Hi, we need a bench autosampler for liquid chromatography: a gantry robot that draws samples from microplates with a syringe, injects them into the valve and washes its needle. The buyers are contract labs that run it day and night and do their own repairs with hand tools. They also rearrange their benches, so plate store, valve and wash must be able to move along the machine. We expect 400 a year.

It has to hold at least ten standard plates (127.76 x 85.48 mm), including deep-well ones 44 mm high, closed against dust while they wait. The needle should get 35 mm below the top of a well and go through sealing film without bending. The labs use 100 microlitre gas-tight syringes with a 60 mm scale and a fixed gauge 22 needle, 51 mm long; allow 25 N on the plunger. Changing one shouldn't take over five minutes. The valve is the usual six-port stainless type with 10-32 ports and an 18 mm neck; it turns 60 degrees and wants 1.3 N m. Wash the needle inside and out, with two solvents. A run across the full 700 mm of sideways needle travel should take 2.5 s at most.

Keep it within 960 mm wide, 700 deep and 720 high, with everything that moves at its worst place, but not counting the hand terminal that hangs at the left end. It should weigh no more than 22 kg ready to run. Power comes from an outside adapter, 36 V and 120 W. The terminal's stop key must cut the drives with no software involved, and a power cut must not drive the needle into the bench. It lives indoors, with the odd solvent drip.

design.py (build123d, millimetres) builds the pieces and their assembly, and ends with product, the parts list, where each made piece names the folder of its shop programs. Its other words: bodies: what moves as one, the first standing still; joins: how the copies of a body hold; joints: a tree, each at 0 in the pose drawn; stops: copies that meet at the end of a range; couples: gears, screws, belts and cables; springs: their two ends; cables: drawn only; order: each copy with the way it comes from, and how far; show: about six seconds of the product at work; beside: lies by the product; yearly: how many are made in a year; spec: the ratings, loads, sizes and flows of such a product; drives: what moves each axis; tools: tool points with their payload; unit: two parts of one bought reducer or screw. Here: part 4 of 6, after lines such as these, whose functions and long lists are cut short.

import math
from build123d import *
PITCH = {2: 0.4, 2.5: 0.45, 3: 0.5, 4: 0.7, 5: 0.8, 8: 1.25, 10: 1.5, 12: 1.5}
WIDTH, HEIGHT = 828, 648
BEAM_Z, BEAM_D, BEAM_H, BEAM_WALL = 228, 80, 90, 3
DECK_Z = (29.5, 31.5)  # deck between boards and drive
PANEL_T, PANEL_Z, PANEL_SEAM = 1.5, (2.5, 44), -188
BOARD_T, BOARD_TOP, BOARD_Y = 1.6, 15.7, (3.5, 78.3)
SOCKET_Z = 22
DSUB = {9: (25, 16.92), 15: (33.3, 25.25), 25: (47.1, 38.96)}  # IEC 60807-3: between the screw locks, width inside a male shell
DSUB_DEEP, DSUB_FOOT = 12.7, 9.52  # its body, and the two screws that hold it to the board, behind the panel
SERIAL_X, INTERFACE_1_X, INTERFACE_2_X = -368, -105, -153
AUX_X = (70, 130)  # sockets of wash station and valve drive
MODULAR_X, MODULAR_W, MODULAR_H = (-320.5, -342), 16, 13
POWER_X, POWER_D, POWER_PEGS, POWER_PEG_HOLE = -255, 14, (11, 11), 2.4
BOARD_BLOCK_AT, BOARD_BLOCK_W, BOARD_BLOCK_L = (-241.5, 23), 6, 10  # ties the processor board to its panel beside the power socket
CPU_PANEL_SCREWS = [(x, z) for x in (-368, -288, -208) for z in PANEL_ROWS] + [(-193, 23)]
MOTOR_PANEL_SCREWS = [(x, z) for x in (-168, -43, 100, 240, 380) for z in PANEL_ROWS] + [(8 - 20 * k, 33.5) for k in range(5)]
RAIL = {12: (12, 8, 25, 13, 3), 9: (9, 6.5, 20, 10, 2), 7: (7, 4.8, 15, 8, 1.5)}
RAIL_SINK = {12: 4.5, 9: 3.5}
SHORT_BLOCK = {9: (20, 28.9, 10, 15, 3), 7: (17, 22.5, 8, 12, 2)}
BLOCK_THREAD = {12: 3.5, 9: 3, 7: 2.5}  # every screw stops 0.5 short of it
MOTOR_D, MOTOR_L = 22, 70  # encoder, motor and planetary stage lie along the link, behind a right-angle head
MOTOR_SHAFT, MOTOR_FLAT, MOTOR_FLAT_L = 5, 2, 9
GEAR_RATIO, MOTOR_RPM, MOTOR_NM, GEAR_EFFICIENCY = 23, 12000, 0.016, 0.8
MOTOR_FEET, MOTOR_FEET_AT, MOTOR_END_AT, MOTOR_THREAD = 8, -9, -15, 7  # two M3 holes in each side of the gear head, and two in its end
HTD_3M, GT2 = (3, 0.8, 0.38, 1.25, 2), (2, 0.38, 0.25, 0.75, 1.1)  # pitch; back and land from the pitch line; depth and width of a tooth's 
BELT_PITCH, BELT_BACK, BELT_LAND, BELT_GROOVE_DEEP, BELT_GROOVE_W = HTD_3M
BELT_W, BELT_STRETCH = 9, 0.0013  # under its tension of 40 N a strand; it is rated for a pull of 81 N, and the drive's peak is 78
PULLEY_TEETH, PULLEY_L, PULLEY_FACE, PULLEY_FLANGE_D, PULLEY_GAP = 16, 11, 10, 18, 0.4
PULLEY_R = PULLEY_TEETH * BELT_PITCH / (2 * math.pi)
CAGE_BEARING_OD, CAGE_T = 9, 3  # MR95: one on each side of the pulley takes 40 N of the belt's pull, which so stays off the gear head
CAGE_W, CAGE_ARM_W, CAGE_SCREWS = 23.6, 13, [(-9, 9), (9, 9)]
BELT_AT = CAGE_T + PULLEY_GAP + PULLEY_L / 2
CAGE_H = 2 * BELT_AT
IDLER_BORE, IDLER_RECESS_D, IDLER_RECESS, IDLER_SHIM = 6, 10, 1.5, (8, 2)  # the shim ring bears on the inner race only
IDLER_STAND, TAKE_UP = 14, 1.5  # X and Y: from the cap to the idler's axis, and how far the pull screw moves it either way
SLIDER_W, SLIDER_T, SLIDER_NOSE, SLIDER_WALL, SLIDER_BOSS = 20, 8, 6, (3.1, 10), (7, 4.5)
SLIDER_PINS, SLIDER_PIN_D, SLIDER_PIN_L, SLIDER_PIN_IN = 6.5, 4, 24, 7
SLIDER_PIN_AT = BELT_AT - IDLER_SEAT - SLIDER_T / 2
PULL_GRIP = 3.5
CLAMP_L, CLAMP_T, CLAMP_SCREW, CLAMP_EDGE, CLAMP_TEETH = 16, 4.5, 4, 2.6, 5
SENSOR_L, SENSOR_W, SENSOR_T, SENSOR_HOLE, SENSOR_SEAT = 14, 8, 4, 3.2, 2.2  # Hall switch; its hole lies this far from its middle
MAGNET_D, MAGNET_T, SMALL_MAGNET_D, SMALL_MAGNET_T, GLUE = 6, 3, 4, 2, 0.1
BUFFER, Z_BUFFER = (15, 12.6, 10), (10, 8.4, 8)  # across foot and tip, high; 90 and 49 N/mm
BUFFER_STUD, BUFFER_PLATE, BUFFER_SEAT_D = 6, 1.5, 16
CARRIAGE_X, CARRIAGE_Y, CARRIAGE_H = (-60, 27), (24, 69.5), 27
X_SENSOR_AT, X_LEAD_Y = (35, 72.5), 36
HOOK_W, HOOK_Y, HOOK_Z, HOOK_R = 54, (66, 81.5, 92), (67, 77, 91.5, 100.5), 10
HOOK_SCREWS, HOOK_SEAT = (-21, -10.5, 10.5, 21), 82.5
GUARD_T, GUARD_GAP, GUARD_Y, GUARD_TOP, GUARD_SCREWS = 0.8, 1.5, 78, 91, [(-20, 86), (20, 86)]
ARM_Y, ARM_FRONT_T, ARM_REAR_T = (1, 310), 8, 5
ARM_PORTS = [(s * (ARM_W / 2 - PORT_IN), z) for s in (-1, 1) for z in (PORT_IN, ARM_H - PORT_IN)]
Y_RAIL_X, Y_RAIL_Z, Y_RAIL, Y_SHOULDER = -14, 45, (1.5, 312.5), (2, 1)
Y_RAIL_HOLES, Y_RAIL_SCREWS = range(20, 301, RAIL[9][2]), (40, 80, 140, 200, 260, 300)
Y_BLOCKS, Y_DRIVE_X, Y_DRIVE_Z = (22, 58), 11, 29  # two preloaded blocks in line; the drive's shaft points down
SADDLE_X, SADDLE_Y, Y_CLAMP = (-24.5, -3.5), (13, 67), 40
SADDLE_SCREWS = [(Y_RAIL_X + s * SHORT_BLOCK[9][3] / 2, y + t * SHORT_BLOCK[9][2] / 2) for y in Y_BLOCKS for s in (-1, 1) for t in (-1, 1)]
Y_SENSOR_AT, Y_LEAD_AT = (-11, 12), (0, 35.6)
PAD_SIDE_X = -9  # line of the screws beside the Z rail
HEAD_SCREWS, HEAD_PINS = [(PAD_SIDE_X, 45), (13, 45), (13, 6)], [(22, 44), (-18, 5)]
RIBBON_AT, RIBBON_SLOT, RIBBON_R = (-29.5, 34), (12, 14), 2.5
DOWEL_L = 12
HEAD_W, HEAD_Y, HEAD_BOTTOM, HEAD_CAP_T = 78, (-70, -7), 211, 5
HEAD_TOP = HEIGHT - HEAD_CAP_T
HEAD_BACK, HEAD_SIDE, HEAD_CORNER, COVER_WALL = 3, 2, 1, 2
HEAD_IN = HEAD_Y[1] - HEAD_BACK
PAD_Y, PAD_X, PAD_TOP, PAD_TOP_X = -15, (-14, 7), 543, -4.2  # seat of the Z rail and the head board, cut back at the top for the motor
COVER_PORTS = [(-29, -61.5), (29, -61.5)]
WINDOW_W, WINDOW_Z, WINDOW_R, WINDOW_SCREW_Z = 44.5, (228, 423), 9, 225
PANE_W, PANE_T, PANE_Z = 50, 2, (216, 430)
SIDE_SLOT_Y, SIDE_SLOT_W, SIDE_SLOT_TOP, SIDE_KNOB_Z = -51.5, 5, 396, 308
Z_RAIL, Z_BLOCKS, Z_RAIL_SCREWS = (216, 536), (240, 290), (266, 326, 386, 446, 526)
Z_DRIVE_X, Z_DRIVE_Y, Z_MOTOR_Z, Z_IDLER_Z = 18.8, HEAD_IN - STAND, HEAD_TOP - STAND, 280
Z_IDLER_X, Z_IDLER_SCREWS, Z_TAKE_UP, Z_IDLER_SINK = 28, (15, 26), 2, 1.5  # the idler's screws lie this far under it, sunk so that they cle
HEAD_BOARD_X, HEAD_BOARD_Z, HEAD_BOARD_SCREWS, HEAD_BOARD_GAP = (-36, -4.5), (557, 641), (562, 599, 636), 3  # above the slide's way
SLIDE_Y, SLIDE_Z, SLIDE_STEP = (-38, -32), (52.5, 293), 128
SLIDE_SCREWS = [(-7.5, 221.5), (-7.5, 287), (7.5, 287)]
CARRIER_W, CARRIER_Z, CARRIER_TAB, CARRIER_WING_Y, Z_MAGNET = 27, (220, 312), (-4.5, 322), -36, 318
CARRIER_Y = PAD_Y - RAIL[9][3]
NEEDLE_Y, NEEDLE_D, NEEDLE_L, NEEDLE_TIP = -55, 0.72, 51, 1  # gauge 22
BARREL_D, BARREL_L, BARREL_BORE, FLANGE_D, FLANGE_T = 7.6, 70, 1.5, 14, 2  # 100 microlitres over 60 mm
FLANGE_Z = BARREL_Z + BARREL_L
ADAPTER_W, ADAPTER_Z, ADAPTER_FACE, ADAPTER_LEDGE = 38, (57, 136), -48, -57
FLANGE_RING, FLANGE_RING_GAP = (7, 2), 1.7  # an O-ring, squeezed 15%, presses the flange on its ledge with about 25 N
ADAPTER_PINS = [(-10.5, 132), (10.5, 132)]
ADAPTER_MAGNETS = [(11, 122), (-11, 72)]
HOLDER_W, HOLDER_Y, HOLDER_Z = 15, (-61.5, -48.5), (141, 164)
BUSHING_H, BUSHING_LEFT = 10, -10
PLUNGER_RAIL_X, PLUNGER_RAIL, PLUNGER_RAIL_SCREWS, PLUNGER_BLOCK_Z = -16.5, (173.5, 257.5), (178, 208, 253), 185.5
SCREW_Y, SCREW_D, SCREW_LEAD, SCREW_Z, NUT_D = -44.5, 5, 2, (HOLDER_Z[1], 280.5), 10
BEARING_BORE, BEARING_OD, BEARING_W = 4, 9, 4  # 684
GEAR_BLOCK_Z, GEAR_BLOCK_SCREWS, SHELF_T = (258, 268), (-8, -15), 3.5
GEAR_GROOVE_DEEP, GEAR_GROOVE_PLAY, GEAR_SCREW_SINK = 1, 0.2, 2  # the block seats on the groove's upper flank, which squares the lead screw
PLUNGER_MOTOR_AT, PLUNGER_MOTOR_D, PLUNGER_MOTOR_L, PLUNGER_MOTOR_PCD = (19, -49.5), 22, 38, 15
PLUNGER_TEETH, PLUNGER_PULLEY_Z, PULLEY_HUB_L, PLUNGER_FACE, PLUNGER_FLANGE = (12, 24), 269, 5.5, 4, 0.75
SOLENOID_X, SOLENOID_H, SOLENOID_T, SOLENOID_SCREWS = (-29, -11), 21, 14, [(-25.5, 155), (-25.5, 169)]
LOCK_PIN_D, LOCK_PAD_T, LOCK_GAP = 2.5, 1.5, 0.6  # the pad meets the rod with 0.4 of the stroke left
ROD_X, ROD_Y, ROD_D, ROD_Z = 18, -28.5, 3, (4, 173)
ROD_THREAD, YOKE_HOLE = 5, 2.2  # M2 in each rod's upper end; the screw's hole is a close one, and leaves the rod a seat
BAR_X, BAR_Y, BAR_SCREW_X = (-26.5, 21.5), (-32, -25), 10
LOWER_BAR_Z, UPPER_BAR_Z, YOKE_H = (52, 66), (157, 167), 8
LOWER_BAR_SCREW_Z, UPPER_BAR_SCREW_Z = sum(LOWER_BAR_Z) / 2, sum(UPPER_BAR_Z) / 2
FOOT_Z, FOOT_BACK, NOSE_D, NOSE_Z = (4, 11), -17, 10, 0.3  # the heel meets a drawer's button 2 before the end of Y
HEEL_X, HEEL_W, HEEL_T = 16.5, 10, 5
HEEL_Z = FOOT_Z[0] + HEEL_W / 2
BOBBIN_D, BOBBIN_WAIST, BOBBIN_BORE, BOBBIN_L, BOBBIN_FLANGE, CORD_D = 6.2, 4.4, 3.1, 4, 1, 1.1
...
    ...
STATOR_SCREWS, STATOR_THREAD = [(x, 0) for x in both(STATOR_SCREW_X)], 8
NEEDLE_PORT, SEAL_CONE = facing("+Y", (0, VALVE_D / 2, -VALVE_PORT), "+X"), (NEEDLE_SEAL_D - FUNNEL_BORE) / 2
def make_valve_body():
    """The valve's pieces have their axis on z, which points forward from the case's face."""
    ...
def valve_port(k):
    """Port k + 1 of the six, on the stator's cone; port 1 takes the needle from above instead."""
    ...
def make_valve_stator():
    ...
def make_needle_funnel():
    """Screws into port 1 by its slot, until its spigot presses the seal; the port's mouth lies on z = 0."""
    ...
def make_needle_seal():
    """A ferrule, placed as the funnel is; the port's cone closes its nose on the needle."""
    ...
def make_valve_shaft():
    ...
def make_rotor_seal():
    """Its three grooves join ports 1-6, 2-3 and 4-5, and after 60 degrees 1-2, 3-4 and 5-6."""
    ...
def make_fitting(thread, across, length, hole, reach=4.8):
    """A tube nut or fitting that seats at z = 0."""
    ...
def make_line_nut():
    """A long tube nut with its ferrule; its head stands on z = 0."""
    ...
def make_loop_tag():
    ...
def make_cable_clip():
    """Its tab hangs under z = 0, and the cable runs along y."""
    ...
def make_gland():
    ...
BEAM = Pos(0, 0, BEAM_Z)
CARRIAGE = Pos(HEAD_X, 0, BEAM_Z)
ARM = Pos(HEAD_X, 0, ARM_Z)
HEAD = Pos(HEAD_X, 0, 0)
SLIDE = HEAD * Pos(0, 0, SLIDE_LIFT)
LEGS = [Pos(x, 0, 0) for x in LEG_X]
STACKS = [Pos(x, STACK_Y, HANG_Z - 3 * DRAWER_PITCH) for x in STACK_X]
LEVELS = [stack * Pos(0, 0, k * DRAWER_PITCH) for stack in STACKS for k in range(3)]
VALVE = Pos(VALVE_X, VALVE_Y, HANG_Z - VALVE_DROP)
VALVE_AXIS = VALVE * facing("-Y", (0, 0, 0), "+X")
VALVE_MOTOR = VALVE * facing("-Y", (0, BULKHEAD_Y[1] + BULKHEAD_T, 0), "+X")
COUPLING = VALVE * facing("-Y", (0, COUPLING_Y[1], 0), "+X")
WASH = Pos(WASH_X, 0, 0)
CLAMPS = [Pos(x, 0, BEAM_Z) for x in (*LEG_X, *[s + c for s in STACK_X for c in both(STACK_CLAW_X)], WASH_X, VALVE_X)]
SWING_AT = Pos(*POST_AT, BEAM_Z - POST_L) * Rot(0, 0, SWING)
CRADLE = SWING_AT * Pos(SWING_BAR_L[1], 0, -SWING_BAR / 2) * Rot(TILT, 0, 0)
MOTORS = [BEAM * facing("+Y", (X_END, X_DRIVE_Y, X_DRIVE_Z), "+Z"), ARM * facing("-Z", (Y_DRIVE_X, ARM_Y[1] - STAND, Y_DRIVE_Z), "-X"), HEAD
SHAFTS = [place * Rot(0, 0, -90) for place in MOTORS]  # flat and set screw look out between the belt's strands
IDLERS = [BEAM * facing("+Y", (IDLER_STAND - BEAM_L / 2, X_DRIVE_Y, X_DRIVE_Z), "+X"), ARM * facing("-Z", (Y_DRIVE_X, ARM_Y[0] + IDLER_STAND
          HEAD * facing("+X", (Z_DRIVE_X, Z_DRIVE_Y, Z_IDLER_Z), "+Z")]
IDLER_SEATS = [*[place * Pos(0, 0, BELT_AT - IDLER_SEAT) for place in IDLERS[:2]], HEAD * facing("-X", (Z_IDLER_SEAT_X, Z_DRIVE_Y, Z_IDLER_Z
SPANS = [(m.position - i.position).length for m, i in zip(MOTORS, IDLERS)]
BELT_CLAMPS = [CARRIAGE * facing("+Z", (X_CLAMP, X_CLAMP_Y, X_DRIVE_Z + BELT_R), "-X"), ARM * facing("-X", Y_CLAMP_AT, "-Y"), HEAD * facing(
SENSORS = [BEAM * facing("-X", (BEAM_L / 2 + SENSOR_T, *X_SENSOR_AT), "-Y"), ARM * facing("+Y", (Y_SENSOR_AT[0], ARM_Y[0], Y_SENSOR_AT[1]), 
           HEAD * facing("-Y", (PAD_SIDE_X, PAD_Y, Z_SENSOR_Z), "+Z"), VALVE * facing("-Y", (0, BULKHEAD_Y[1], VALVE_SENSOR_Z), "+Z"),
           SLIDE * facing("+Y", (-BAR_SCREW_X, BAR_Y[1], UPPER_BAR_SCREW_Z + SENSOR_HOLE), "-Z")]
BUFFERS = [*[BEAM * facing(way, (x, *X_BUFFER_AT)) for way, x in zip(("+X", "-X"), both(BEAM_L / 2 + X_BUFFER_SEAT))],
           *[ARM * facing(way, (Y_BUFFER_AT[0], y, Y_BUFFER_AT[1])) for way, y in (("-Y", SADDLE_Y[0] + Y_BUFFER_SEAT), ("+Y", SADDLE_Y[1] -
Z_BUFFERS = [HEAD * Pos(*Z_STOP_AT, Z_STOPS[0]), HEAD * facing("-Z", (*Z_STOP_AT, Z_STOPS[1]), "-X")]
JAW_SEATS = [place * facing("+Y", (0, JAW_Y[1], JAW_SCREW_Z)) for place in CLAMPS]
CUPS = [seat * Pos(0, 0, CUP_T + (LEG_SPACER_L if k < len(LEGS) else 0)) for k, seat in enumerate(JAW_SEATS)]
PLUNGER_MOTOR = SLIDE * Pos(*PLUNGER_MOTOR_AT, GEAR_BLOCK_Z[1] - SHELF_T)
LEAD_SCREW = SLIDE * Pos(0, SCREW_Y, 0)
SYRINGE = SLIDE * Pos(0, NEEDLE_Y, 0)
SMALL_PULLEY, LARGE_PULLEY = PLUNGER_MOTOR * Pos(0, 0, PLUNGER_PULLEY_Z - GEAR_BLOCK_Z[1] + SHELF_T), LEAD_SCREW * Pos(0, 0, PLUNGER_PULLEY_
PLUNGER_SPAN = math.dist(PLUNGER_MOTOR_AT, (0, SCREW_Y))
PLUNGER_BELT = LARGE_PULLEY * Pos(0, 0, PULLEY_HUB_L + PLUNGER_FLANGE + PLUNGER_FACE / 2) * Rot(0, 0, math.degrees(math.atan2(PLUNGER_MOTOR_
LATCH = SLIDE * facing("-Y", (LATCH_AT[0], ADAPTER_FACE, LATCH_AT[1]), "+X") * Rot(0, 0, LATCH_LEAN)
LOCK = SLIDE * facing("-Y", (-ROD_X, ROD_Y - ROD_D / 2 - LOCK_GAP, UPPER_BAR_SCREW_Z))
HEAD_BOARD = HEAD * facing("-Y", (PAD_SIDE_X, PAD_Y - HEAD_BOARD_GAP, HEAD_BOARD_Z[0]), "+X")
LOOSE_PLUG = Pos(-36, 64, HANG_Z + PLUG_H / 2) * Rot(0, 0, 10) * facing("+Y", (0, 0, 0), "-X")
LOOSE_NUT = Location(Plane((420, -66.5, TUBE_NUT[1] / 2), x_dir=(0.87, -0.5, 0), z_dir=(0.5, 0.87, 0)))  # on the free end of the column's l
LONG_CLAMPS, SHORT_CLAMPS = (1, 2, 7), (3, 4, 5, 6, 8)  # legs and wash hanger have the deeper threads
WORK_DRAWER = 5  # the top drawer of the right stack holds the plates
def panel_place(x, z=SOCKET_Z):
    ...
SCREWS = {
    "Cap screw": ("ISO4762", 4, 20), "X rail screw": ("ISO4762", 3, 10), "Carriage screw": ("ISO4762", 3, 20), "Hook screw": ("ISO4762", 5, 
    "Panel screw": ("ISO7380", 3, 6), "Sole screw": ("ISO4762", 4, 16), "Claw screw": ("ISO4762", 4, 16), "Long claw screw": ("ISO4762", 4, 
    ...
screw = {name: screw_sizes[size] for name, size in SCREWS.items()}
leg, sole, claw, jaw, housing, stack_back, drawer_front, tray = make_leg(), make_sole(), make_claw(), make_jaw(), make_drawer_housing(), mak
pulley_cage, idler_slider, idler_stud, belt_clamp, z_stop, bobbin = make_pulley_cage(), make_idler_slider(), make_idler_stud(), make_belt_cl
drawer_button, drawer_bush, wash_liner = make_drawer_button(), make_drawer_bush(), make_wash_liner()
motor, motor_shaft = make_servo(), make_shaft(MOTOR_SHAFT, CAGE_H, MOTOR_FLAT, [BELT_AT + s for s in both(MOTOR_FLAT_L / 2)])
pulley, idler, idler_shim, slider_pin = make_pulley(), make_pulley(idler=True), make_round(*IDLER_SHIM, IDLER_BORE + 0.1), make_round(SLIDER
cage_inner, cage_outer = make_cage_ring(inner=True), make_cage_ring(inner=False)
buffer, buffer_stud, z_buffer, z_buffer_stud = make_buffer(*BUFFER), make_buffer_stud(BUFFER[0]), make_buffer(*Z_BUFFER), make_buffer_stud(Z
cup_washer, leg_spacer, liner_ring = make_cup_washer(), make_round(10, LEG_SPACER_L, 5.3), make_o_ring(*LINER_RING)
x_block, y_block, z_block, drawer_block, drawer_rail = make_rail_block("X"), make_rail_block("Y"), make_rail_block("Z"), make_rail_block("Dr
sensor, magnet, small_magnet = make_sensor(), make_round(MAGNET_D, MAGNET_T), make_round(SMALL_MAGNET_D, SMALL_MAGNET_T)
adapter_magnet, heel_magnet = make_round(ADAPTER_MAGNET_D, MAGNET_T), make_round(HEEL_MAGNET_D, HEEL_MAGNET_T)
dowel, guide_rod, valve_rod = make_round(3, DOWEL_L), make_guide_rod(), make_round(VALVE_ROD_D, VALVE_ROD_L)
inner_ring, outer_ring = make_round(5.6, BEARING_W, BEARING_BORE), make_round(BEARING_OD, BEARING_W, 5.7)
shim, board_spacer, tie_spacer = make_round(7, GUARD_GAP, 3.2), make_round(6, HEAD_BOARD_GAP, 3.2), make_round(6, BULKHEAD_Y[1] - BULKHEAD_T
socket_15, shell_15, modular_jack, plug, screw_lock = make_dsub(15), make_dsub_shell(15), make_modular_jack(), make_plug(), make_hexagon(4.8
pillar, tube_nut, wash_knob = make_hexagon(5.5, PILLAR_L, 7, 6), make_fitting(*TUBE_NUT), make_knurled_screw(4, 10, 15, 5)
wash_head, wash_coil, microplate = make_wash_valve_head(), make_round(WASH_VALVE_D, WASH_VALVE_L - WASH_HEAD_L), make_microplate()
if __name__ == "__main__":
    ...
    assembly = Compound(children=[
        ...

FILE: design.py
        *[CARRIAGE * facing("+Y", (x, HOOK_SEAT, sum(HOOK_Z[:2]) / 2)) * screw["Hook screw"] for x in HOOK_SCREWS],  # Hook screw
        CARRIAGE * make_cable_guard(),  # Cable guard-1
        *[CARRIAGE * facing("+Y", (x, HOOK_Y[2], z)) * shim for x, z in GUARD_SCREWS],  # Guard shim
        *[CARRIAGE * facing("+Y", (x, HOOK_Y[2] + GUARD_GAP + GUARD_T, z)) * screw["Guard screw"] for x, z in GUARD_SCREWS],  # Guard screw
        BEAM * facing("-Y", (0, BEAM_D, 0), "+X") * make_cpu_panel(),  # Processor panel-1
        BEAM * facing("-Y", (0, BEAM_D, 0), "+X") * make_motor_panel(),  # Motor panel-1
        *[BEAM * facing("+Y", (x, BEAM_D, z)) * screw["Panel screw"] for x, z in [BOARD_BLOCK_AT, *CPU_PANEL_SCREWS, *MOTOR_PANEL_SCREWS]],  # Panel screw
        BEAM * Pos(0, 0, BOARD_TOP - BOARD_T) * make_cpu_board(),  # Processor board-1
        BEAM * Pos(0, 0, BOARD_TOP - BOARD_T) * make_motor_board(),  # Motor board-1
        panel_place(SERIAL_X) * make_dsub(9, male=True),  # Serial plug-1
        panel_place(SERIAL_X) * make_dsub_shell(9, male=True),  # Shell 9-1
        panel_place(INTERFACE_2_X) * make_dsub(25),  # Socket 25-1
        panel_place(INTERFACE_2_X) * make_dsub_shell(25),  # Shell 25-1
        *[panel_place(x) * socket_15 for x in (INTERFACE_1_X, *AUX_X)],  # Socket 15
        *[panel_place(x) * shell_15 for x in (INTERFACE_1_X, *AUX_X)],  # Shell 15
        *[panel_place(x + s) * Pos(0, 0, PANEL_T) * screw_lock for pins, x in CPU_DSUBS + MOTOR_DSUBS for s in both(DSUB[pins][0] / 2)],  # Screw lock
        panel_place(*BOARD_BLOCK_AT) * make_board_block(),  # Board block-1
        *[BEAM * facing("-Z", (x, y, BOARD_TOP - BOARD_T)) * screw["Board screw"] for x, y in CPU_BOARD_SCREWS + MOTOR_BOARD_SCREWS],  # Board screw
        *[panel_place(x, BOARD_TOP) * modular_jack for x in MODULAR_X],  # Modular jack
        panel_place(POWER_X) * make_power_socket(),  # Power socket-1
        *[place * plug for place in (*map(panel_place, AUX_X), LOOSE_PLUG)],  # Plug

        *[place * BEAM * leg for place in LEGS],  # Leg
        *[place * sole for place in LEGS],  # Sole
        *[place * facing("-Z", (0, y, 4.5)) * screw["Sole screw"] for place in LEGS for y in LEG_PORTS[::2]],  # Sole screw
        *[place * claw for place in CLAMPS],  # Claw
        *[CLAMPS[k - 1] * Pos(0, y, -CLAW_SINK) * screw["Claw screw"] for k in SHORT_CLAMPS for y in CLAW_SCREWS],  # Claw screw
        *[CLAMPS[k - 1] * Pos(0, y, -CLAW_SINK) * screw["Long claw screw"] for k in LONG_CLAMPS for y in CLAW_SCREWS],  # Long claw screw
        *[place * jaw for place in CLAMPS],  # Jaw
        *[place * leg_spacer for place in JAW_SEATS[:len(LEGS)]],  # Leg spacer
        *[place * cup_washer for place in CUPS],  # Cup washer
        *[place * screw["Long jaw screw"] for place in CUPS[:len(LEGS)]],  # Long jaw screw
        *[place * screw["Jaw screw"] for place in CUPS[len(LEGS):]],  # Jaw screw

        *[place * motor for place in MOTORS],  # Servo motor
        *[place * motor_shaft for place in SHAFTS],  # Servo shaft
        *[place * Pos(0, 0, BELT_AT) * pulley for place in SHAFTS],  # Pulley
        *[place * facing("+X", (MOTOR_FLAT + 4, 0, BELT_AT)) * screw["Pulley screw"] for place in SHAFTS],  # Pulley screw
        *[place * pulley_cage for place in MOTORS],  # Pulley cage
        *[place * Pos(0, 0, z) * cage_outer for place in MOTORS for z in (0, CAGE_H - CAGE_T)],  # Cage outer ring
        *[place * Pos(0, 0, z) * cage_inner for place in MOTORS for z in (0, CAGE_H - CAGE_T)],  # Cage inner ring
        *[place * Pos(x, y, CAGE_T) * screw["Cage screw"] for place in MOTORS for x, y in CAGE_SCREWS],  # Cage screw
        *[place * idler_slider for place in IDLER_SEATS[:2]],  # Idler slider
        *[place * facing("+X", (-IDLER_STAND - SLIDER_PIN_IN, y, SLIDER_PIN_AT)) * slider_pin for place in IDLERS[:2] for y in both(SLIDER_PINS)],  # Slider pin
        IDLER_SEATS[2] * make_z_idler_bracket(),  # Z idler bracket-1
        *[place * idler_stud for place in IDLER_SEATS],  # Idler stud
        *[place * idler_shim for place in IDLER_SEATS],  # Idler shim
        *[place * facing("-Z", (0, 0, -SLIDER_T)) * screw["Stud screw"] for place in IDLER_SEATS[:2]],  # Stud screw
        IDLER_SEATS[2] * facing("-Z", (0, 0, -Z_BLADE_T)) * screw["Z stud screw"],  # Z stud screw-1
        *[place * Pos(0, 0, BELT_AT) * idler for place in IDLERS],  # Idler
        IDLERS[0] * Pos(0, 0, BELT_AT) * make_belt(SPANS[0]),  # X belt-1
        IDLERS[1] * Pos(0, 0, BELT_AT) * make_belt(SPANS[1]),  # Y belt-1
        IDLERS[2] * Pos(0, 0, BELT_AT) * make_belt(SPANS[2]),  # Z belt-1
        *[place * belt_clamp for place in BELT_CLAMPS],  # Belt clamp
        *[place * facing("-Z", (x, 0, -CLAMP_T)) * screw["Belt screw"] for place in BELT_CLAMPS for x in both(CLAMP_SCREW)],  # Belt screw
        *[BEAM * facing("-Z", (x, y, DECK_Z[0])) * screw["X motor screw"] for x, y in X_FEET],  # X motor screw
        *[MOTORS[1] * hole * Pos(0, 0, ARM_REAR_T) * screw["Y motor screw"] for hole in SERVO_HOLES[4:]],  # Y motor screw
        *[MOTORS[2] * hole * Pos(0, 0, HEAD_BACK) * screw["Z motor screw"] for hole in SERVO_HOLES[2:4]],  # Z motor screw
        *[place * facing("-X", (-IDLER_STAND - SLIDER_BOSS[1] - PULL_GRIP, 0, BELT_AT)) * screw["Pull screw"] for place in IDLERS[:2]],  # Pull screw
        *[HEAD * facing("+Y", (Z_IDLER_X, HEAD_Y[1] - Z_IDLER_SINK, Z_IDLER_Z - s)) * screw["Z idler screw"] for s in Z_IDLER_SCREWS],  # Z idler screw
        *[place * sensor for place in SENSORS],  # Hall switch
        *[place * Pos(SENSOR_HOLE, 0, SENSOR_SEAT) * screw["Sensor screw"] for place in SENSORS[:4]],  # Sensor screw
        SENSORS[4] * Pos(SENSOR_HOLE, 0, SENSOR_SEAT) * screw["Guide sensor screw"],  # Guide sensor screw-1
        CARRIAGE * facing("-X", (CARRIAGE_X[1], X_SENSOR_AT[0] + SENSOR_HOLE, X_SENSOR_AT[1])) * magnet,  # Magnet-1
        ARM * facing("+Y", (Y_SENSOR_AT[0] - SENSOR_HOLE, SADDLE_Y[0], Y_SENSOR_AT[1])) * magnet,  # Magnet-2
        HEAD * facing("-Y", (PAD_SIDE_X, CARRIER_Y, Z_MAGNET)) * magnet,  # Magnet-3
        *[SLIDE * facing(way, (x, SLIDE_Y[0], z)) * adapter_magnet for way in ("+Y", "-Y") for x, z in ADAPTER_MAGNETS],  # Adapter magnet
        *[place * buffer for place in BUFFERS],  # Buffer
        *[place * buffer_stud for place in BUFFERS],  # Buffer stud
        *[place * z_stop for place in Z_BUFFERS],  # Z stop
        *[HEAD * facing("+Y", (x, HEAD_Y[1], z)) * screw["Z stop screw"] for x, z in Z_STOP_HOLES],  # Z stop screw
        *[place * z_buffer for place in Z_BUFFERS],  # Z buffer
        *[place * z_buffer_stud for place in Z_BUFFERS],  # Z buffer stud

        ARM * make_arm(),  # Arm-1
        ARM * Pos(0, ARM_Y[0], 0) * make_arm_front_cap(),  # Arm front cap-1
        ARM * facing("-Y", (RIBBON_AT[0], ARM_Y[0] - SENSOR_T, RIBBON_AT[1]), "+X") * make_slot_liner(),  # Slot liner-1
        ARM * Pos(0, ARM_Y[1], 0) * make_arm_rear_cap(),  # Arm rear cap-1
        *[ARM * facing("-Y", (x, ARM_Y[0] - ARM_FRONT_T + 4.4, z)) * screw["Front cap screw"] for x, z in ARM_PORTS],  # Front cap screw
        *[ARM * facing("+Y", (x, ARM_Y[1] + ARM_REAR_T, z)) * screw["Rear cap screw"] for x, z in ARM_PORTS],  # Rear cap screw
        ARM * facing("-Z", (Y_RAIL_X, sum(Y_RAIL) / 2, Y_RAIL_Z), "+Y") * make_rail("Y"),  # Y rail-1
        *[ARM * facing("-Z", (Y_RAIL_X, y, Y_RAIL_Z), "+Y") * y_block for y in Y_BLOCKS],  # Y block
        *[ARM * facing("-Z", (Y_RAIL_X, y, Y_RAIL_Z - RAIL[9][1] + RAIL_SINK[9])) * screw["Rail screw"] for y in Y_RAIL_SCREWS],  # Rail screw
        ARM * make_saddle(),  # Saddle-1
        *[CARRIAGE * facing("-Z", (x, y, HOOK_Z[2] + HOOK_SINK)) * screw["Saddle screw"] for x, y in SADDLE_SCREWS],  # Saddle screw
        *[ARM * facing("-Y", (x, ARM_Y[0], z)) * dowel for x, z in HEAD_PINS],  # Dowel

        HEAD * make_head_housing(),  # Head housing-1
        *[ARM * facing("-Y", (x, HEAD_IN, z)) * screw["Head screw"] for x, z in HEAD_SCREWS],  # Head screw
        HEAD * make_head_cover(),  # Head cover-1
        HEAD * Pos(0, 0, HEAD_TOP) * make_head_cap(),  # Head cap-1
        *[HEAD * Pos(x, y, HEIGHT) * screw["Cover screw"] for x, y in COVER_PORTS],  # Cover screw
        HEAD * Pos(*HEAD_CAP_TIE, HEIGHT) * screw["Head cap screw"],  # Head cap screw-1
        HEAD * facing("-Y", (0, HEAD_Y[0] + COVER_WALL + PANE_T, 0), "+X") * make_pane(),  # Pane-1
        HEAD * facing("-Y", (0, HEAD_Y[0], WINDOW_SCREW_Z)) * screw["Pane screw"],  # Pane screw-1
        HEAD * facing("+Y", (0, HEAD_Y[0] + COVER_WALL + PANE_T, WINDOW_SCREW_Z)) * make_thin_nut(3),  # Pane nut-1
        HEAD * facing("-X", (-HEAD_W / 2, SIDE_SLOT_Y, SIDE_KNOB_Z)) * make_knurled_screw(4, 5, 9, 2.5),  # Slot knob-1
        HEAD * facing("+X", (COVER_WALL - HEAD_W / 2, SIDE_SLOT_Y, SIDE_KNOB_Z), "+Z") * make_thin_nut(4),  # Slot nut-1
        HEAD_BOARD * make_head_board(),  # Head board-1
        *[HEAD_BOARD * Pos(0, z - HEAD_BOARD_Z[0], -HEAD_BOARD_GAP) * board_spacer for z in HEAD_BOARD_SCREWS],  # Board spacer
        *[HEAD_BOARD * Pos(0, z - HEAD_BOARD_Z[0], BOARD_T) * screw["Head board screw"] for z in HEAD_BOARD_SCREWS],  # Head board screw
        HEAD * facing("-Y", (0, PAD_Y, sum(Z_RAIL) / 2), "+Z") * make_rail("Z"),  # Z rail-1
        *[HEAD * facing("-Y", (0, PAD_Y, z), "+Z") * z_block for z in Z_BLOCKS],  # Z block
        *[HEAD * facing("-Y", (0, PAD_Y - RAIL[9][1] + RAIL_SINK[9], z)) * screw["Rail screw"] for z in Z_RAIL_SCREWS],  # Rail screw
        HEAD * make_z_carrier(),  # Z carrier-1
        *[HEAD * facing("-Y", (x, SLIDE_Y[1] + CARRIER_SINK, z)) * screw["Carrier screw"] for x, z in Z_BLOCK_SCREWS],  # Carrier screw

        SLIDE * make_slide(),  # Slide-1
        *[SLIDE * facing("-Y", (x, SLIDE_Y[0], z)) * screw["Slide screw"] for x, z in SLIDE_SCREWS],  # Slide screw
        SLIDE * make_gear_block(),  # Gear block-1

        *[SLIDE * facing("+Y", (x, SLIDE_Y[1] - GEAR_SCREW_SINK, GEAR_BLOCK_SCREW_Z)) * screw["Gear block screw"] for x in GEAR_BLOCK_SCREWS],  # Gear block screw
        *[LEAD_SCREW * Pos(0, 0, JOURNAL_Z + k * BEARING_W) * outer_ring for k in range(2)],  # Outer ring
        *[LEAD_SCREW * Pos(0, 0, JOURNAL_Z + k * BEARING_W) * inner_ring for k in range(2)],  # Inner ring
        LEAD_SCREW * Pos(0, 0, GEAR_BLOCK_Z[1]) * make_round(5.5, PLUNGER_PULLEY_Z - GEAR_BLOCK_Z[1], BEARING_BORE + 0.1),  # Screw spacer-1
        LEAD_SCREW * make_lead_screw(),  # Lead screw-1
        LEAD_SCREW * Pos(0, 0, HOLDER_Z[1]) * make_round(NUT_D, BUSHING_H, SCREW_D + 0.06),  # Lead nut-1
        PLUNGER_MOTOR * make_motor(PLUNGER_MOTOR_D, PLUNGER_MOTOR_L, 7.1, 3, [(0, y) for y in both(PLUNGER_MOTOR_PCD / 2)], 2),  # Plunger motor-1
        PLUNGER_MOTOR * make_shaft(3, 16, 1.2),  # Plunger shaft-1
        *[SLIDE * Pos(x, y, GEAR_BLOCK_Z[1]) * screw["Plunger motor screw"] for x, y in PLUNGER_MOTOR_SCREWS],  # Plunger motor screw
        SMALL_PULLEY * make_plunger_pulley(PLUNGER_TEETH[0], 3, 9, flanged=True),  # Small pulley-1
        LARGE_PULLEY * make_plunger_pulley(PLUNGER_TEETH[1], BEARING_BORE, 10, flanged=False),  # Large pulley-1
        *[place * facing("+X", (flat + 3, 0, PULLEY_HUB_L / 2)) * screw["Small pulley screw"] for place, flat in ((SMALL_PULLEY, 1.2), (LARGE_PULLEY, 1.6))],  # Small pulley screw
        PLUNGER_BELT * make_belt(PLUNGER_SPAN, PLUNGER_TEETH[::-1], 3, GT2),  # Plunger belt-1
        SYRINGE * Pos(0, 0, HOLDER_Z[1]) * make_bushing(),  # Bushing-1
        LEAD_SCREW * facing("-X", (BUSHING_LEFT, 0, HOLDER_Z[1] + BUSHING_H / 2)) * screw["Nut screw"],  # Nut screw-1
        SLIDE * facing("-Y", (PLUNGER_RAIL_X, SLIDE_Y[0], sum(PLUNGER_RAIL) / 2), "+Z") * make_rail("Plunger"),  # Plunger rail-1
        SLIDE * facing("-Y", (PLUNGER_RAIL_X, SLIDE_Y[0], PLUNGER_BLOCK_Z), "+Z") * make_rail_block("Plunger"),  # Plunger block-1
        *[SLIDE * facing("+Y", (PLUNGER_RAIL_X, SLIDE_Y[1], z)) * screw["Plunger rail screw"] for z in PLUNGER_RAIL_SCREWS],  # Plunger rail screw
        SLIDE * make_plunger_carriage(),  # Plunger carriage-1
        *[SLIDE * facing("-Y", (x, PLUNGER_PLATE_Y[0], z)) * screw["Plunger block screw"] for x, z in PLUNGER_BLOCK_SCREWS],  # Plunger block screw
        SLIDE * facing("-X", BUSHING_SCREW_AT) * screw["Bushing screw"],  # Bushing screw-1
        SYRINGE * Pos(0, 0, HOLDER_Z[0]) * make_plunger_holder(),  # Plunger holder-1
        SYRINGE * Pos(0, 0, HOLDER_Z[1] + BUSHING_H) * make_knurled_screw(3, 16, 12, 4),  # Holder screw-1
        SYRINGE * facing("+X", (HOLDER_W / 2, 0, HOLDER_Z[0] + STEM_L / 2)) * screw["Stem screw"],  # Stem screw-1
        SLIDE * make_adapter(),  # Adapter-1
        *[SLIDE * facing("+Y", (x, ADAPTER_FACE, z)) * dowel for x, z in ADAPTER_PINS],  # Dowel
        SLIDE * facing("-Y", (LATCH_PIN[0], SLIDE_Y[0], LATCH_PIN[1])) * dowel,  # Dowel-5
        LATCH * make_latch(),  # Latch-1
        LATCH * Pos(0, 0, LATCH_SEAT + RING_GAP / 2) * make_o_ring(RING_BORE, RING_CORD),  # Latch ring-1
        LATCH * Pos(0, 0, LATCH_SEAT + RING_GAP) * screw["Latch screw"],  # Latch screw-1
        SYRINGE * make_barrel(),  # Barrel-1
        SYRINGE * make_flange(),  # Barrel flange-1
        SYRINGE * Pos(0, 0, FLANGE_Z + FLANGE_T + FLANGE_RING_GAP / 2) * make_o_ring(*FLANGE_RING),  # Flange ring-1
        SYRINGE * Pos(0, 0, NEEDLE_TIP) * make_round(NEEDLE_D, NEEDLE_L + 4, 0.41),  # Needle-1
        SYRINGE * make_plunger(),  # Plunger-1
        SLIDE * make_solenoid(),  # Solenoid-1
        LOCK * Pos(0, 0, LOCK_PAD_T) * make_round(LOCK_PIN_D, 19),  # Solenoid pin-1
        LOCK * make_round(LOCK_PIN_D, LOCK_PAD_T),  # Lock pad-1
        *[SLIDE * facing("+Y", (x, SLIDE_Y[1], z)) * screw["Solenoid screw"] for x, z in SOLENOID_SCREWS],  # Solenoid screw
        SLIDE * make_lower_bar(),  # Lower bar-1
        SLIDE * make_upper_bar(),  # Upper bar-1
        *[SLIDE * facing("+Y", (x, BAR_Y[1], z)) * screw["Bar screw"] for x, z in [(x, LOWER_BAR_SCREW_Z) for x in both(BAR_SCREW_X)] + [(BAR_SCREW_X, UPPER_BAR_SCREW_Z)]],  # Bar screw
        SLIDE * make_guide_foot(),  # Guide foot-1
        *[SLIDE * Pos(x, ROD_Y, ROD_Z[0]) * guide_rod for x in both(ROD_X)],  # Guide rod
        SLIDE * make_yoke(),  # Yoke-1
        *[SLIDE * facing("-X", (BAR_X[0], ROD_Y, z)) * bobbin for z in (LOWER_BAR_SCREW_Z, YOKE_MID)],  # Bobbin
        *[SLIDE * facing("-X", (BAR_X[0] - BOBBIN_L, ROD_Y, z)) * screw["Bobbin screw"] for z in (LOWER_BAR_SCREW_Z, YOKE_MID)],  # Bobbin screw
        *[SLIDE * Pos(x, ROD_Y, UPPER_BAR_Z[1] + YOKE_H) * screw["Yoke screw"] for x in both(ROD_X)],  # Yoke screw
        SLIDE * facing("-X", (BAR_X[0] - BOBBIN_L / 2, ROD_Y, (LOWER_BAR_SCREW_Z + YOKE_MID) / 2), "+Z") * make_cord(),  # Tension cord-1
        SLIDE * facing("-Y", (-HEEL_X, FOOT_BACK, HEEL_Z)) * heel_magnet,  # Heel magnet-1
        SLIDE * facing("-Y", (-BAR_SCREW_X, BAR_Y[1] - 0.4, YOKE_MID)) * small_magnet,  # Small magnet-1
        COUPLING * facing("-Y", (0, COUPLING_D / 2 - 0.4, COUPLING_Y[1] - COUPLING_SCREW_Y)) * small_magnet,  # Small magnet-2
        *[level * facing("-Y", (KEEPER[0], 0, KEEPER[1])) * magnet for level in LEVELS],  # Magnet

        *[level * housing for level in LEVELS],  # Drawer housing
        *[stack * Pos(x, y, k * DRAWER_PITCH + STACK_WALL) * screw["Stack screw"] for stack in STACKS for k in (1, 2) for x, y in STACK_SCREWS],  # Stack screw
        *[stack * facing("-Y", (0, STACK_L + STACK_BACK_T, 0), "+X") * stack_back for stack in STACKS],  # Stack back
        *[level * facing("+Y", (x, STACK_L + STACK_BACK_T, z)) * screw["Stack back screw"] for level in LEVELS for x, z in STACK_BACK_SCREWS],  # Stack back screw
        *[level * facing("+Y", (KEEPER[0], KEEPER_GAP, KEEPER[1])) * small_magnet for level in LEVELS],  # Keeper
        *[level * facing("-Z", (0, y, TRAY_Z), "+Y") * drawer_block for level in LEVELS for y in DRAWER_BLOCKS],  # Drawer block
        *[level * facing("-Z", (x, y, DRAWER_SINK)) * screw["Drawer block screw"] for level in LEVELS for x, y in DRAWER_BLOCK_SCREWS],  # Drawer block screw
        *[level * facing("-Z", (0, sum(DRAWER_RAIL_Y) / 2, TRAY_Z), "+Y") * drawer_rail for level in LEVELS],  # Drawer rail
        *[level * tray for level in LEVELS],  # Tray
        *[level * Pos(0, y, TRAY_Z + TRAY_T) * screw["Tray screw"] for level in LEVELS for y in TRAY_SCREWS[:-1]],  # Tray screw
        *[level * Pos(0, TRAY_SCREWS[-1], TRAY_Z + TRAY_T) * screw["Plate stop"] for level in LEVELS],  # Plate stop
        *[level * drawer_front for level in LEVELS],  # Drawer front
        *[level * facing("-Y", (-BUTTON_X, -FRONT_T, BUTTON_Z)) * drawer_button for level in LEVELS],  # Drawer button
        *[level * facing("-Y", (BUTTON_X, -FRONT_T, BUTTON_Z)) * drawer_bush for level in LEVELS],  # Drawer bush
        *[level * facing("+Y", (x, TRAY_T, BUTTON_Z)) * screw["Front screw"] for level in LEVELS for x in both(BUTTON_X)],  # Front screw
        *[LEVELS[WORK_DRAWER] * Pos(0, y, TRAY_Z + TRAY_T) * microplate for y in PLATE_Y],  # Microplate

        VALVE * make_valve_case(),  # Valve case-1
        VALVE * make_valve_front(),  # Valve front-1
        VALVE * Pos(0, BULKHEAD_Y[1], 0) * make_valve_bulkhead(),  # Valve bulkhead-1
        VALVE * facing("+Y", (0, BULKHEAD_Y[1], GROMMET_Z)) * make_round(GROMMET_D - GLUE, BULKHEAD_T, 9),  # Grommet-1
        VALVE * Pos(0, CASE_L - CASE_BACK_T, 0) * make_valve_back(),  # Valve back-1
        *[VALVE * Pos(x, y, CASE_Z[1]) * screw["Case top screw"] for y in CASE_SCREW_Y for x in both(CASE_TOP_SCREW_X)],  # Case top screw
        *[VALVE * facing(way, (x, y, CASE_SIDE_SCREW_Z)) * screw["Case side screw"] for way, x in zip(("-X", "+X"), both(CASE_W / 2)) for y in (*CASE_SCREW_Y, CASE_BACK_SCREW_Y)],  # Case side screw
        *[VALVE * facing("+Y", (x, BULKHEAD_T, z)) * tie_spacer for x, z in TIE_SCREWS],  # Tie spacer
        *[VALVE * facing("-Y", (x, 0, z)) * screw["Tie screw"] for x, z in TIE_SCREWS],  # Tie screw
        *[VALVE * facing("-Y", (x, BULKHEAD_T, z)) * valve_rod for x, z in VALVE_RODS],  # Valve rod
        VALVE_MOTOR * make_motor(VALVE_MOTOR_D, VALVE_MOTOR_L, VALVE_MOTOR_PILOT, VALVE_SHAFT, VALVE_MOTOR_SCREWS, 3),  # Valve motor-1
        VALVE_MOTOR * make_shaft(VALVE_SHAFT, 16, 2.5),  # Valve motor shaft-1
        *[VALVE * facing("-Y", (x, BULKHEAD_Y[1], z)) * screw["Valve motor screw"] for x, z in VALVE_MOTOR_SCREWS],  # Valve motor screw
        COUPLING * make_valve_coupling(),  # Valve coupling-1
        COUPLING * facing("+X", (COUPLING_D / 2, 0, COUPLING_Y[1] - COUPLING_SCREW_Y)) * screw["Coupling screw"],  # Coupling screw-1
        VALVE_AXIS * make_valve_collar(),  # Valve collar-1
        *[VALVE * facing("+Y", (x, BULKHEAD_T - 2.7, 0)) * screw["Collar screw"] for x in both(COLLAR_SCREW_X)],  # Collar screw
        VALVE * facing("-Z", (0, -COLLAR_L / 2, -NECK_D / 2 - 6)) * screw["Neck screw"],  # Neck screw-1
        VALVE_AXIS * make_valve_body(),  # Valve body-1
        VALVE_AXIS * make_valve_stator(),  # Valve stator-1
        *[VALVE_AXIS * Pos(x, y, STATOR_SCREW_GRIP - VALVE_FACE) * screw["Stator screw"] for x, y in STATOR_SCREWS],  # Stator screw
        VALVE_AXIS * NEEDLE_PORT * make_needle_funnel(),  # Needle funnel-1
        VALVE_AXIS * NEEDLE_PORT * make_needle_seal(),  # Needle seal-1
        VALVE_AXIS * make_valve_shaft(),  # Valve shaft-1
        VALVE_AXIS * make_rotor_seal(),  # Rotor seal-1
        VALVE_AXIS * valve_port(1) * Pos(0, 0, 0.1) * make_fitting(4.8, 8, 12, 1.7),  # Waste fitting-1
        *[VALVE_AXIS * valve_port(k) * Pos(0, 0, 0.1) * tube_nut for k in range(2, 6)],  # Tube nut
        LOOSE_NUT * make_line_nut(),  # Line nut-1
        VALVE * facing("-Y", (0, VALVE_NOSE - LOOP_OUT, 0), "+X") * make_loop_tag(),  # Loop tag-1
        VALVE * facing("+Y", (0, CASE_L, GLAND_Z)) * make_gland(),  # Gland-1

        WASH * make_wash_hanger(),  # Wash hanger-1
        WASH * make_wash_bar(),  # Wash bar-1
        *[WASH * facing("-Z", (0, y, WASH_BAR_Z[0])) * screw["Hanger screw"] for y in HANGER_SCREWS],  # Hanger screw
        WASH * make_wash_block(),  # Wash block-1
        WASH * Pos(0, WASH_KNOBS[0], WASH_BAR_Z[1]) * make_knurled_screw(4, 22, 15, 5),  # Block knob-1
        WASH * Pos(0, WASH_KNOBS[1], WASH_Z[1]) * wash_knob,  # Blanking knob-1
        WASH * facing("+Y", (0, WASH_BAR_Y[0], GUTTER_Z)) * make_screw("ISO4026", 5, GUTTER_PLUG_L),  # Gutter plug-1
        *[WASH * Pos(0, y, VALVE_PLATE_Z) * wash_liner for y in WELLS],  # Wash liner
        *[WASH * Pos(0, y, LINER_RING_Z) * liner_ring for y in WELLS],  # Liner ring
        WASH * facing("-Z", (0, WASTE_WELL, WASH_Z[0])) * make_fitting(DRAIN_THREAD, 10, 6, DRAIN_D + 0.1, DRAIN_THREAD_L),  # Drain fitting-1
        *[WASH * facing("-Z", (x, y, WASH_Z[0])) * pillar for x, y in WASH_POSTS],  # Pillar
        WASH * Pos(0, 0, VALVE_PLATE_Z) * make_wash_plate(),  # Wash plate-1
        *[WASH * Pos(x, y, VALVE_PLATE_Z + VALVE_PLATE_T) * screw["Wash plate screw"] for x, y in WASH_VALVE_SCREWS],  # Wash plate screw
        *[WASH * facing("-Z", (x, y, VALVE_PLATE_Z)) * screw["Wash plate screw"] for x, y in WASH_POSTS],  # Wash plate screw
        WASH * Pos(*CLIP_AT, VALVE_PLATE_Z) * make_cable_clip(),  # Cable clip-1
        WASH * Pos(*CLIP_AT, VALVE_PLATE_Z + VALVE_PLATE_T) * screw["Clip screw"],  # Clip screw-1
        WASH * facing("-Z", (*CLIP_AT, VALVE_PLATE_Z - CLIP_T)) * make_thin_nut(3),  # Clip nut-1
        *[WASH * Pos(0, y, VALVE_PLATE_Z) * wash_head for y in WELLS],  # Wash valve
        *[WASH * Pos(0, y, VALVE_PLATE_Z - WASH_VALVE_L) * wash_coil for y in WELLS],  # Wash coil

        SWING_AT * make_round(POST_D, POST_L, 5.3),  # Swing post-1
        SWING_AT * make_swing_bar(),  # Swing bar-1
        SWING_AT * facing("-Z", (0, 0, -SWING_BAR)) * make_round(10, WAVE_T, 5.3),  # Swing washer-1
        SWING_AT * facing("-Z", (0, 0, -SWING_BAR - WAVE_T)) * screw["Swing screw"],  # Swing screw-1
        CRADLE * make_cradle(),  # Cradle-1
        CRADLE * facing("+X", (LUG_T, 0, 0)) * screw["Tilt screw"],  # Tilt screw-1
        CRADLE * facing("+X", (LUG_X[1] + LUG_T, 0, 0)) * screw["Lug screw"],  # Lug screw-1
    ])


# ======== the product ========
def some(name, *numbers):
    return [f"{name}-{n}" for n in numbers]


def run(name, first, last):
    return some(name, *range(first, last + 1))


def set_of(name, k, count):
    """The copies of the k-th set, counted from 1, where each set has count of them."""
    return run(name, (k - 1) * count + 1, k * count)


def one(*names):
    return [f"{name}-1" for name in names]


def spot(place, *point):
    return list((place * Pos(*(point or (0, 0, 0)))).position)


def along(place, *way):
    return list((place * Pos(*way)).position - place.position)


def thread(d, a, b, male=False, pitch=None):
    return {"male": male, "d": d, "pitch": pitch or PITCH[d], "from": list(a), "to": list(b)}


def tapped_down(d, points, top, depth):
    return [thread(d, (x, y, top), (x, y, top - depth)) for x, y in points]


def made(folder, material, finish):
    return {"folder": folder, "material": material, "finish": finish}


def bought(name, material, finish, grams, threads=None, **more):
    return {"bought": name, "material": material, "finish": finish, "grams": grams, **({"threads": threads} if threads else {}), **more}


def guide(name, block_grams):
    size, (start, end), holes, sizes = GUIDES[name]
    title = f"profile rail and carriage miniature {size}, {'standard' if size == 12 or sizes == SHORT_BLOCK[size] else 'long'}, {end - start:g} long"
    rail_threads = None if size in RAIL_SINK else [thread(3, (x, 0, 0), (x, 0, RAIL[size][1])) for x in holes]
    return {f"{name} rail": bought(title, "bearing steel", "ground steel", round({12: 0.65, 9: 0.38, 7: 0.22}[size] * (end - start)), rail_threads),
            f"{name} block": bought(title, "bearing steel", "ground steel", block_grams, tapped_down(sizes[4], block_holes(sizes), RAIL[size][3], BLOCK_THREAD[size]))}


def hub_thread(d, hub, hole):
    return [thread(d, (hub / 2, 0, PULLEY_HUB_L / 2), (hole / 2, 0, PULLEY_HUB_L / 2))]


def dsub(pins, body, finish, grams):
    """Body and shell of a D-sub; it has threads for two screw locks and for two screws from the board."""
    name, ends, rise = f"D-sub {'plug' if body == 'Serial plug' else 'socket'}, {pins} pins, angled, with threaded feet", both(DSUB[pins][0] / 2), SOCKET_Z - BOARD_TOP
    threads = tapped_down(3, [(x, 0) for x in ends], 0, 6) + [thread(3, (x, -rise, -DSUB_FOOT), (x, 6 - rise, -DSUB_FOOT)) for x in ends]
    return {body: bought(name, "PBT-GF30", finish, grams, threads), f"Shell {pins}": bought(name, "steel", "zinc steel", round(grams / 6, 1))}


def buffer_unit(name, sizes, kg, grams):
    title = f"rubber foot with stud {sizes[0]} x {sizes[2]}, M4 x {BUFFER_STUD}, {kg} kg"
    return {name: bought(title, "rubber", "black rubber", grams[0]), f"{name} stud": bought(title, "steel", "zinc steel", grams[1], [thread(4, (0, 0, 0), (0, 0, -BUFFER_STUD), True)])}


def belt(form, width, teeth, grams):
    return bought(f"timing belt round-tooth {form[0]} mm, {width} wide, endless, {teeth * form[0]} long, {teeth} teeth", "rubber", "black rubber", grams, flexible=True)


EXTRUDED, MILLED, SHEET = "aluminium 6063-T6", "aluminium 6061-T6", "aluminium 5052-H32"
WHITE, TEAL, CASE_TEAL, BLACK, NATURAL = "#dfe3e0 paint", "#14a9d2 anodised aluminium", "#0b6d92 paint", "#15171c anodised aluminium", "aluminium"
SERVO = f"DC servo gearmotor {MOTOR_D} mm with right-angle head, 36 V 20 W 0.7 A, {MOTOR_RPM} rpm, planetary and bevel {GEAR_RATIO}:1, {MOTOR_NM * GEAR_RATIO * GEAR_EFFICIENCY:.2f} N m, encoder 500 lines"
PLUNGER_SERVO = "DC servo motor 22 mm, 36 V 10 W 0.4 A, 6000 rpm, 0.016 N m, encoder 500 lines"
VALVE_SERVO = "DC servo gearmotor 32 mm, 36 V 20 W 0.7 A, 12000 rpm, planetary 150:1, 1.5 N m, encoder 100 lines"
LEAD_SET = "lead screw 5 x 2 with machined journal and anti-backlash nut, thread mount M10"
SYRINGE_UNIT = "gas-tight syringe 100 microlitres, 60 mm scale, fixed needle gauge 22 x 51"
VALVE_UNIT = "six-port two-position injection valve, stainless 316, 5000 psi, 10-32 ports"
LOCK_UNIT = "push solenoid 36 V 6 W at 25% duty, 12 N at 0.4 mm, with return spring"
WASH_UNIT = "inert solenoid valve 2/2, 36 V 2.5 W"
CAGE_BEARING = f"ball bearing MR95-2Z {MOTOR_SHAFT}x{CAGE_BEARING_OD}x{CAGE_T}"
STEEL_SCREWS = ("Pane screw", "Latch screw", "Bobbin screw", "Slide screw", "Hook screw", "Yoke screw")  # the other screws are stainless

PIECES = {
    "Beam": made("beam", EXTRUDED, WHITE), "Left cap": made("left_cap", MILLED, WHITE), "Right cap": made("right_cap", MILLED, WHITE),
    "Nut bar": made("nut_bar", "mild steel S235", "zinc steel"), "Carriage": made("carriage", MILLED, BLACK), "Hook": made("hook", EXTRUDED, NATURAL),
    "Cable guard": made("cable_guard", "stainless steel 304", "stainless steel"), "Foil plate": made("foil_plate", SHEET, NATURAL),
    "Processor panel": made("processor_panel", SHEET, WHITE), "Motor panel": made("motor_panel", SHEET, WHITE),
    "Processor board": made("processor_board", "FR4", "green plastic"), "Motor board": made("motor_board", "FR4", "green plastic"), "Head board": made("head_board", "FR4", "green plastic"),
    "Leg": made("leg", EXTRUDED, WHITE), "Sole": made("sole", MILLED, WHITE), "Claw": made("claw", EXTRUDED, NATURAL), "Jaw": made("jaw", EXTRUDED, NATURAL),
    "Pulley cage": made("pulley_cage", MILLED, NATURAL), "Idler slider": made("idler_slider", MILLED, NATURAL), "Z idler bracket": made("z_idler_bracket", MILLED, NATURAL),
    "Idler stud": made("idler_stud", "stainless steel 303", "stainless steel"), "Belt clamp": made("belt_clamp", MILLED, NATURAL),
    "Arm": made("arm", EXTRUDED, WHITE), "Arm front cap": made("arm_front_cap", MILLED, WHITE), "Arm rear cap": made("arm_rear_cap", MILLED, WHITE), "Saddle": made("saddle", MILLED, NATURAL),
    "Head housing": made("head_housing", EXTRUDED, WHITE), "Head cover": made("head_cover", EXTRUDED, WHITE), "Head cap": made("head_cap", MILLED, WHITE),
    "Pane": made("pane", "acrylic", "#0b1018 plastic"), "Z stop": made("z_stop", MILLED, NATURAL),
    "Z carrier": made("z_carrier", MILLED, BLACK), "Slide": made("slide", MILLED, BLACK), "Gear block": made("gear_block", MILLED, BLACK),
    "Bushing": made("bushing", MILLED, NATURAL), "Plunger carriage": made("plunger_carriage", MILLED, BLACK),
    "Plunger holder": made("plunger_holder", MILLED, TEAL), "Adapter": made("adapter", MILLED, TEAL),
    "Latch": made("latch", "acetal (POM)", "black plastic"),
    "Lower bar": made("lower_bar", "acetal (POM)", "black plastic"), "Upper bar": made("upper_bar", "acetal (POM)", "black plastic"), "Yoke": made("yoke", MILLED, BLACK),
    "Guide foot": made("guide_foot", MILLED, BLACK), "Bobbin": made("bobbin", MILLED, BLACK),
    "Drawer housing": made("drawer_housing", EXTRUDED, WHITE), "Stack back": made("stack_back", SHEET, WHITE), "Drawer front": made("drawer_front", MILLED, WHITE),
    "Tray": made("tray", SHEET, NATURAL), "Drawer button": made("drawer_button", "stainless steel 430", "stainless steel"), "Drawer bush": made("drawer_bush", "stainless steel 303", "stainless steel"),
    "Valve case": made("valve_case", EXTRUDED, CASE_TEAL), "Valve front": made("valve_front", MILLED, CASE_TEAL), "Valve bulkhead": made("valve_bulkhead", MILLED, NATURAL),
    "Valve back": made("valve_back", MILLED, CASE_TEAL), "Valve collar": made("valve_collar", MILLED, BLACK), "Valve coupling": made("valve_coupling", "stainless steel 303", "stainless steel"),
    "Wash hanger": made("wash_hanger", MILLED, WHITE), "Wash bar": made("wash_bar", MILLED, WHITE), "Wash block": made("wash_block", "PTFE", "white plastic"), "Wash liner": made("wash_liner", "PTFE", "white plastic"),
    "Wash plate": made("wash_plate", "stainless steel 304", "stainless steel"), "Swing bar": made("swing_bar", MILLED, WHITE), "Cradle": made("cradle", MILLED, WHITE),

    **{name: {"bought": f"{standard} M{d}x{length}", "finish": "blackened steel" if name in STEEL_SCREWS else "stainless steel"} for name, (standard, d, length) in SCREWS.items()},

    **guide("X", 34), **guide("Y", 16), **guide("Z", 26), **guide("Plunger", 10), **guide("Drawer", 15),
    "Servo motor": bought(SERVO, "steel", "blackened steel", 190, [thread(3, spot(hole), spot(hole, 0, 0, -MOTOR_THREAD)) for hole in SERVO_HOLES] + tapped_down(2.5, CAGE_SCREWS, 0, 6)),
    "Servo shaft": bought(SERVO, "steel", "steel", 4),
    "Plunger motor": bought(PLUNGER_SERVO, "steel", "blackened steel", 62, tapped_down(2, [(0, y) for y in both(PLUNGER_MOTOR_PCD / 2)], 0, 6)), "Plunger shaft": bought(PLUNGER_SERVO, "steel", "steel", 1),
    "Valve motor": bought(VALVE_SERVO, "steel", "blackened steel", 290, tapped_down(3, VALVE_MOTOR_SCREWS, 0, 6)), "Valve motor shaft": bought(VALVE_SERVO, "steel", "steel", 5),
    "Pulley": bought(f"timing pulley HTD 3M, {PULLEY_TEETH} teeth, {BELT_W} mm belt, bore {MOTOR_SHAFT}, without hub", "aluminium", NATURAL, 4, [thread(3, (PULLEY_R - BELT_LAND, 0, 0), (MOTOR_SHAFT / 2, 0, 0))]),
    "Idler": bought(f"toothed idler HTD 3M, {PULLEY_TEETH} teeth, {BELT_W} mm belt, with two ball bearings, bore {IDLER_BORE}", "aluminium", NATURAL, 5),
    "Idler shim": bought("spacer ring {} x {} x {}".format(IDLER_BORE, *IDLER_SHIM), "steel", "steel", 0.3), "Slider pin": {"bought": f"ISO2338 {SLIDER_PIN_D}x{SLIDER_PIN_L}"},
    "Cage inner ring": bought(CAGE_BEARING, "bearing steel", "ground steel", 0.2), "Cage outer ring": bought(CAGE_BEARING, "bearing steel", "ground steel", 0.4),
    "Small pulley": bought("timing pulley GT2, 12 teeth, 3 mm belt, bore 3", "aluminium", NATURAL, 1.5, hub_thread(2, 9, 3)),
    "Large pulley": bought("timing pulley GT2, 24 teeth, 3 mm belt, bore 4, without flanges", "aluminium", NATURAL, 3.5, hub_thread(2, 10, BEARING_BORE)),
    **{f"{axis} belt": belt(HTD_3M, BELT_W, round((2 * span / BELT_PITCH + PULLEY_TEETH) * (1 - BELT_STRETCH)), round(span * 0.045)) for axis, span in zip("XYZ", SPANS)},
    "Plunger belt": belt(GT2, 3, 38, 0.3),
    "Lead screw": bought(LEAD_SET, "stainless steel 303", "stainless steel", 14), "Lead nut": bought(LEAD_SET, "acetal (POM)", "black plastic", 0.8, [thread(NUT_D, (0, 0, BUSHING_H), (0, 0, 0), True)]),
    "Inner ring": {"bought": "BEARING 684"}, "Outer ring": {"bought": "BEARING 684"},
    "Screw spacer": bought("spacer ring 4.1 x 5.5 x 1", "steel", "steel", 0.1),
    "Hall switch": bought("Hall switch 5 V, open collector, in a flat case with a plugged lead", "PBT-GF30", "black plastic", 1),
    "Magnet": {"bought": "MAGNET 6x3"}, "Small magnet": {"bought": "MAGNET 4x2"}, "Keeper": {"bought": "MAGNET 4x2"}, "Adapter magnet": {"bought": "MAGNET 10x3"}, "Heel magnet": {"bought": "MAGNET 8x4"},
    **buffer_unit("Buffer", BUFFER, 9, (1.6, 2.1)), **buffer_unit("Z buffer", Z_BUFFER, 4, (0.5, 1.2)),
    "Dowel": {"bought": f"ISO2338 3x{DOWEL_L}"}, "Valve rod": {"bought": "ISO2338 5x60", "finish": "stainless steel"},
    "Guide rod": bought(f"hardened and ground shaft {ROD_D} h6 x {ROD_Z[1] - ROD_Z[0]}, one end tapped M2", "stainless steel 420", "stainless steel", 9.2, tapped_down(2, [(0, 0)], ROD_Z[1] - ROD_Z[0], ROD_THREAD)),
    "Tension cord": bought("elastic cord loop 1.1 mm, 75 long when free and laid flat, 0.11 N/mm", "rubber", "black rubber", 0.3, flexible=True),
    "Guard shim": bought("shim ring 3.2 x 7 x 1.5", "steel", "steel", 0.3), "Board spacer": bought("spacer sleeve 3.2 x 6 x 3", "PA6", "white plastic", 0.1),
    "Tie spacer": bought("aluminium spacer 3.2 x 6 x 13", "aluminium", NATURAL, 0.7), "Swing post": bought("aluminium spacer 5.3 x 10 x 14", "aluminium", NATURAL, 2),
    "Latch ring": {"bought": f"ORING {RING_BORE}x{RING_CORD}"}, "Flange ring": {"bought": "ORING {}x{}".format(*FLANGE_RING)}, "Liner ring": {"bought": "ORING {}x{}".format(*LINER_RING), "material": "rubber FKM"},
    "Cup washer": bought("solid cup washer for an M5 countersunk screw", "stainless steel 303", "stainless steel", 2.2), "Leg spacer": bought("aluminium spacer 5.3 x 10 x 6", "aluminium", NATURAL, 0.9),
    "Swing washer": {"bought": "DIN137 M5"}, "Pane nut": {"bought": "ISO4035 M3"}, "Clip nut": {"bought": "ISO4035 M3"}, "Slot nut": {"bought": "ISO4035 M4"},
    "Slot knob": bought("knurled thumb screw M4 x 5", "PA6", "black plastic", 0.25, [thread(4, (0, 0, 0), (0, 0, -5), True)]),
    **dsub(9, "Serial plug", "black plastic", 6), **dsub(15, "Socket 15", "black plastic", 8), **dsub(25, "Socket 25", "black plastic", 11),
    "Board block": bought("board mounting block with two M3 threads", "brass", "zinc steel", 4, [thread(3, spot(hole), spot(hole, 0, 0, -5.5)) for hole in BOARD_BLOCK_HOLES]),
    "Screw lock": bought("D-sub screw lock M3, hexagon 4.8 x 5", "brass", "zinc steel", 0.8, [thread(3, (0, 0, 0), (0, 0, -6), True)]),
    "Modular jack": bought("shielded modular jack, 8 ways", "steel and PBT", "zinc steel", 4),
    "Power socket": bought("power DIN socket, 4 pins, 48 V 5 A", "PBT-GF30", "black plastic", 7),
    "Plug": bought("D-sub plug, 15 pins, with hood and locking screws", "ABS", "black plastic", 20),
    "Holder screw": bought("knurled thumb screw M3 x 16", "aluminium", "#6b1428 anodised aluminium", 1.5, [thread(3, (0, 0, 0), (0, 0, -16), True)]),
    "Block knob": bought("knurled thumb screw M4 x 22", "stainless steel 303", "stainless steel", 8, [thread(4, (0, 0, 0), (0, 0, -22), True)]),
    "Blanking knob": bought("knurled thumb screw M4 x 10", "stainless steel 303", "stainless steel", 7, [thread(4, (0, 0, 0), (0, 0, -10), True)]),
    "Barrel": bought(SYRINGE_UNIT, "glass", "clear", 7), "Barrel flange": bought(SYRINGE_UNIT, "PP", "#1f5fb8 plastic", 0.7),
    "Needle": bought(SYRINGE_UNIT, "stainless steel 304", "stainless steel", 0.12), "Plunger": bought(SYRINGE_UNIT, "stainless steel 304", "#6b1428 paint", 3),
    "Solenoid": bought(LOCK_UNIT, "steel", "blackened steel", 24, [thread(3, (x, SLIDE_Y[0], z), (x, SLIDE_Y[0] - 5, z)) for x, z in SOLENOID_SCREWS]), "Solenoid pin": bought(LOCK_UNIT, "steel", "steel", 1),
    "Lock pad": bought("friction pad 2.5 x 1.5, polyurethane", "TPU", "black rubber", 0.01),
    "Slot liner": bought("oval grommet for a slot 12 x 14, 7 long", "rubber", "black rubber", 0.4), "Grommet": bought("sleeve grommet 12.5 x 9 x 8", "rubber", "black rubber", 0.6),
    "Microplate": bought("microplate, 96 wells, ANSI/SLAS", "PP", "white plastic", 55, prop=True),
    "Valve body": bought(VALVE_UNIT, "stainless steel 316", "#8fa3b0 stainless steel", 230, tapped_down(3, STATOR_SCREWS, -VALVE_FACE, STATOR_THREAD)),
    "Valve stator": bought(VALVE_UNIT, "stainless steel 316", "chrome", 70),
    "Valve shaft": bought(VALVE_UNIT, "stainless steel 316", "stainless steel", 24), "Rotor seal": bought(VALVE_UNIT, "PTFE", "#3a3028 plastic", 1),
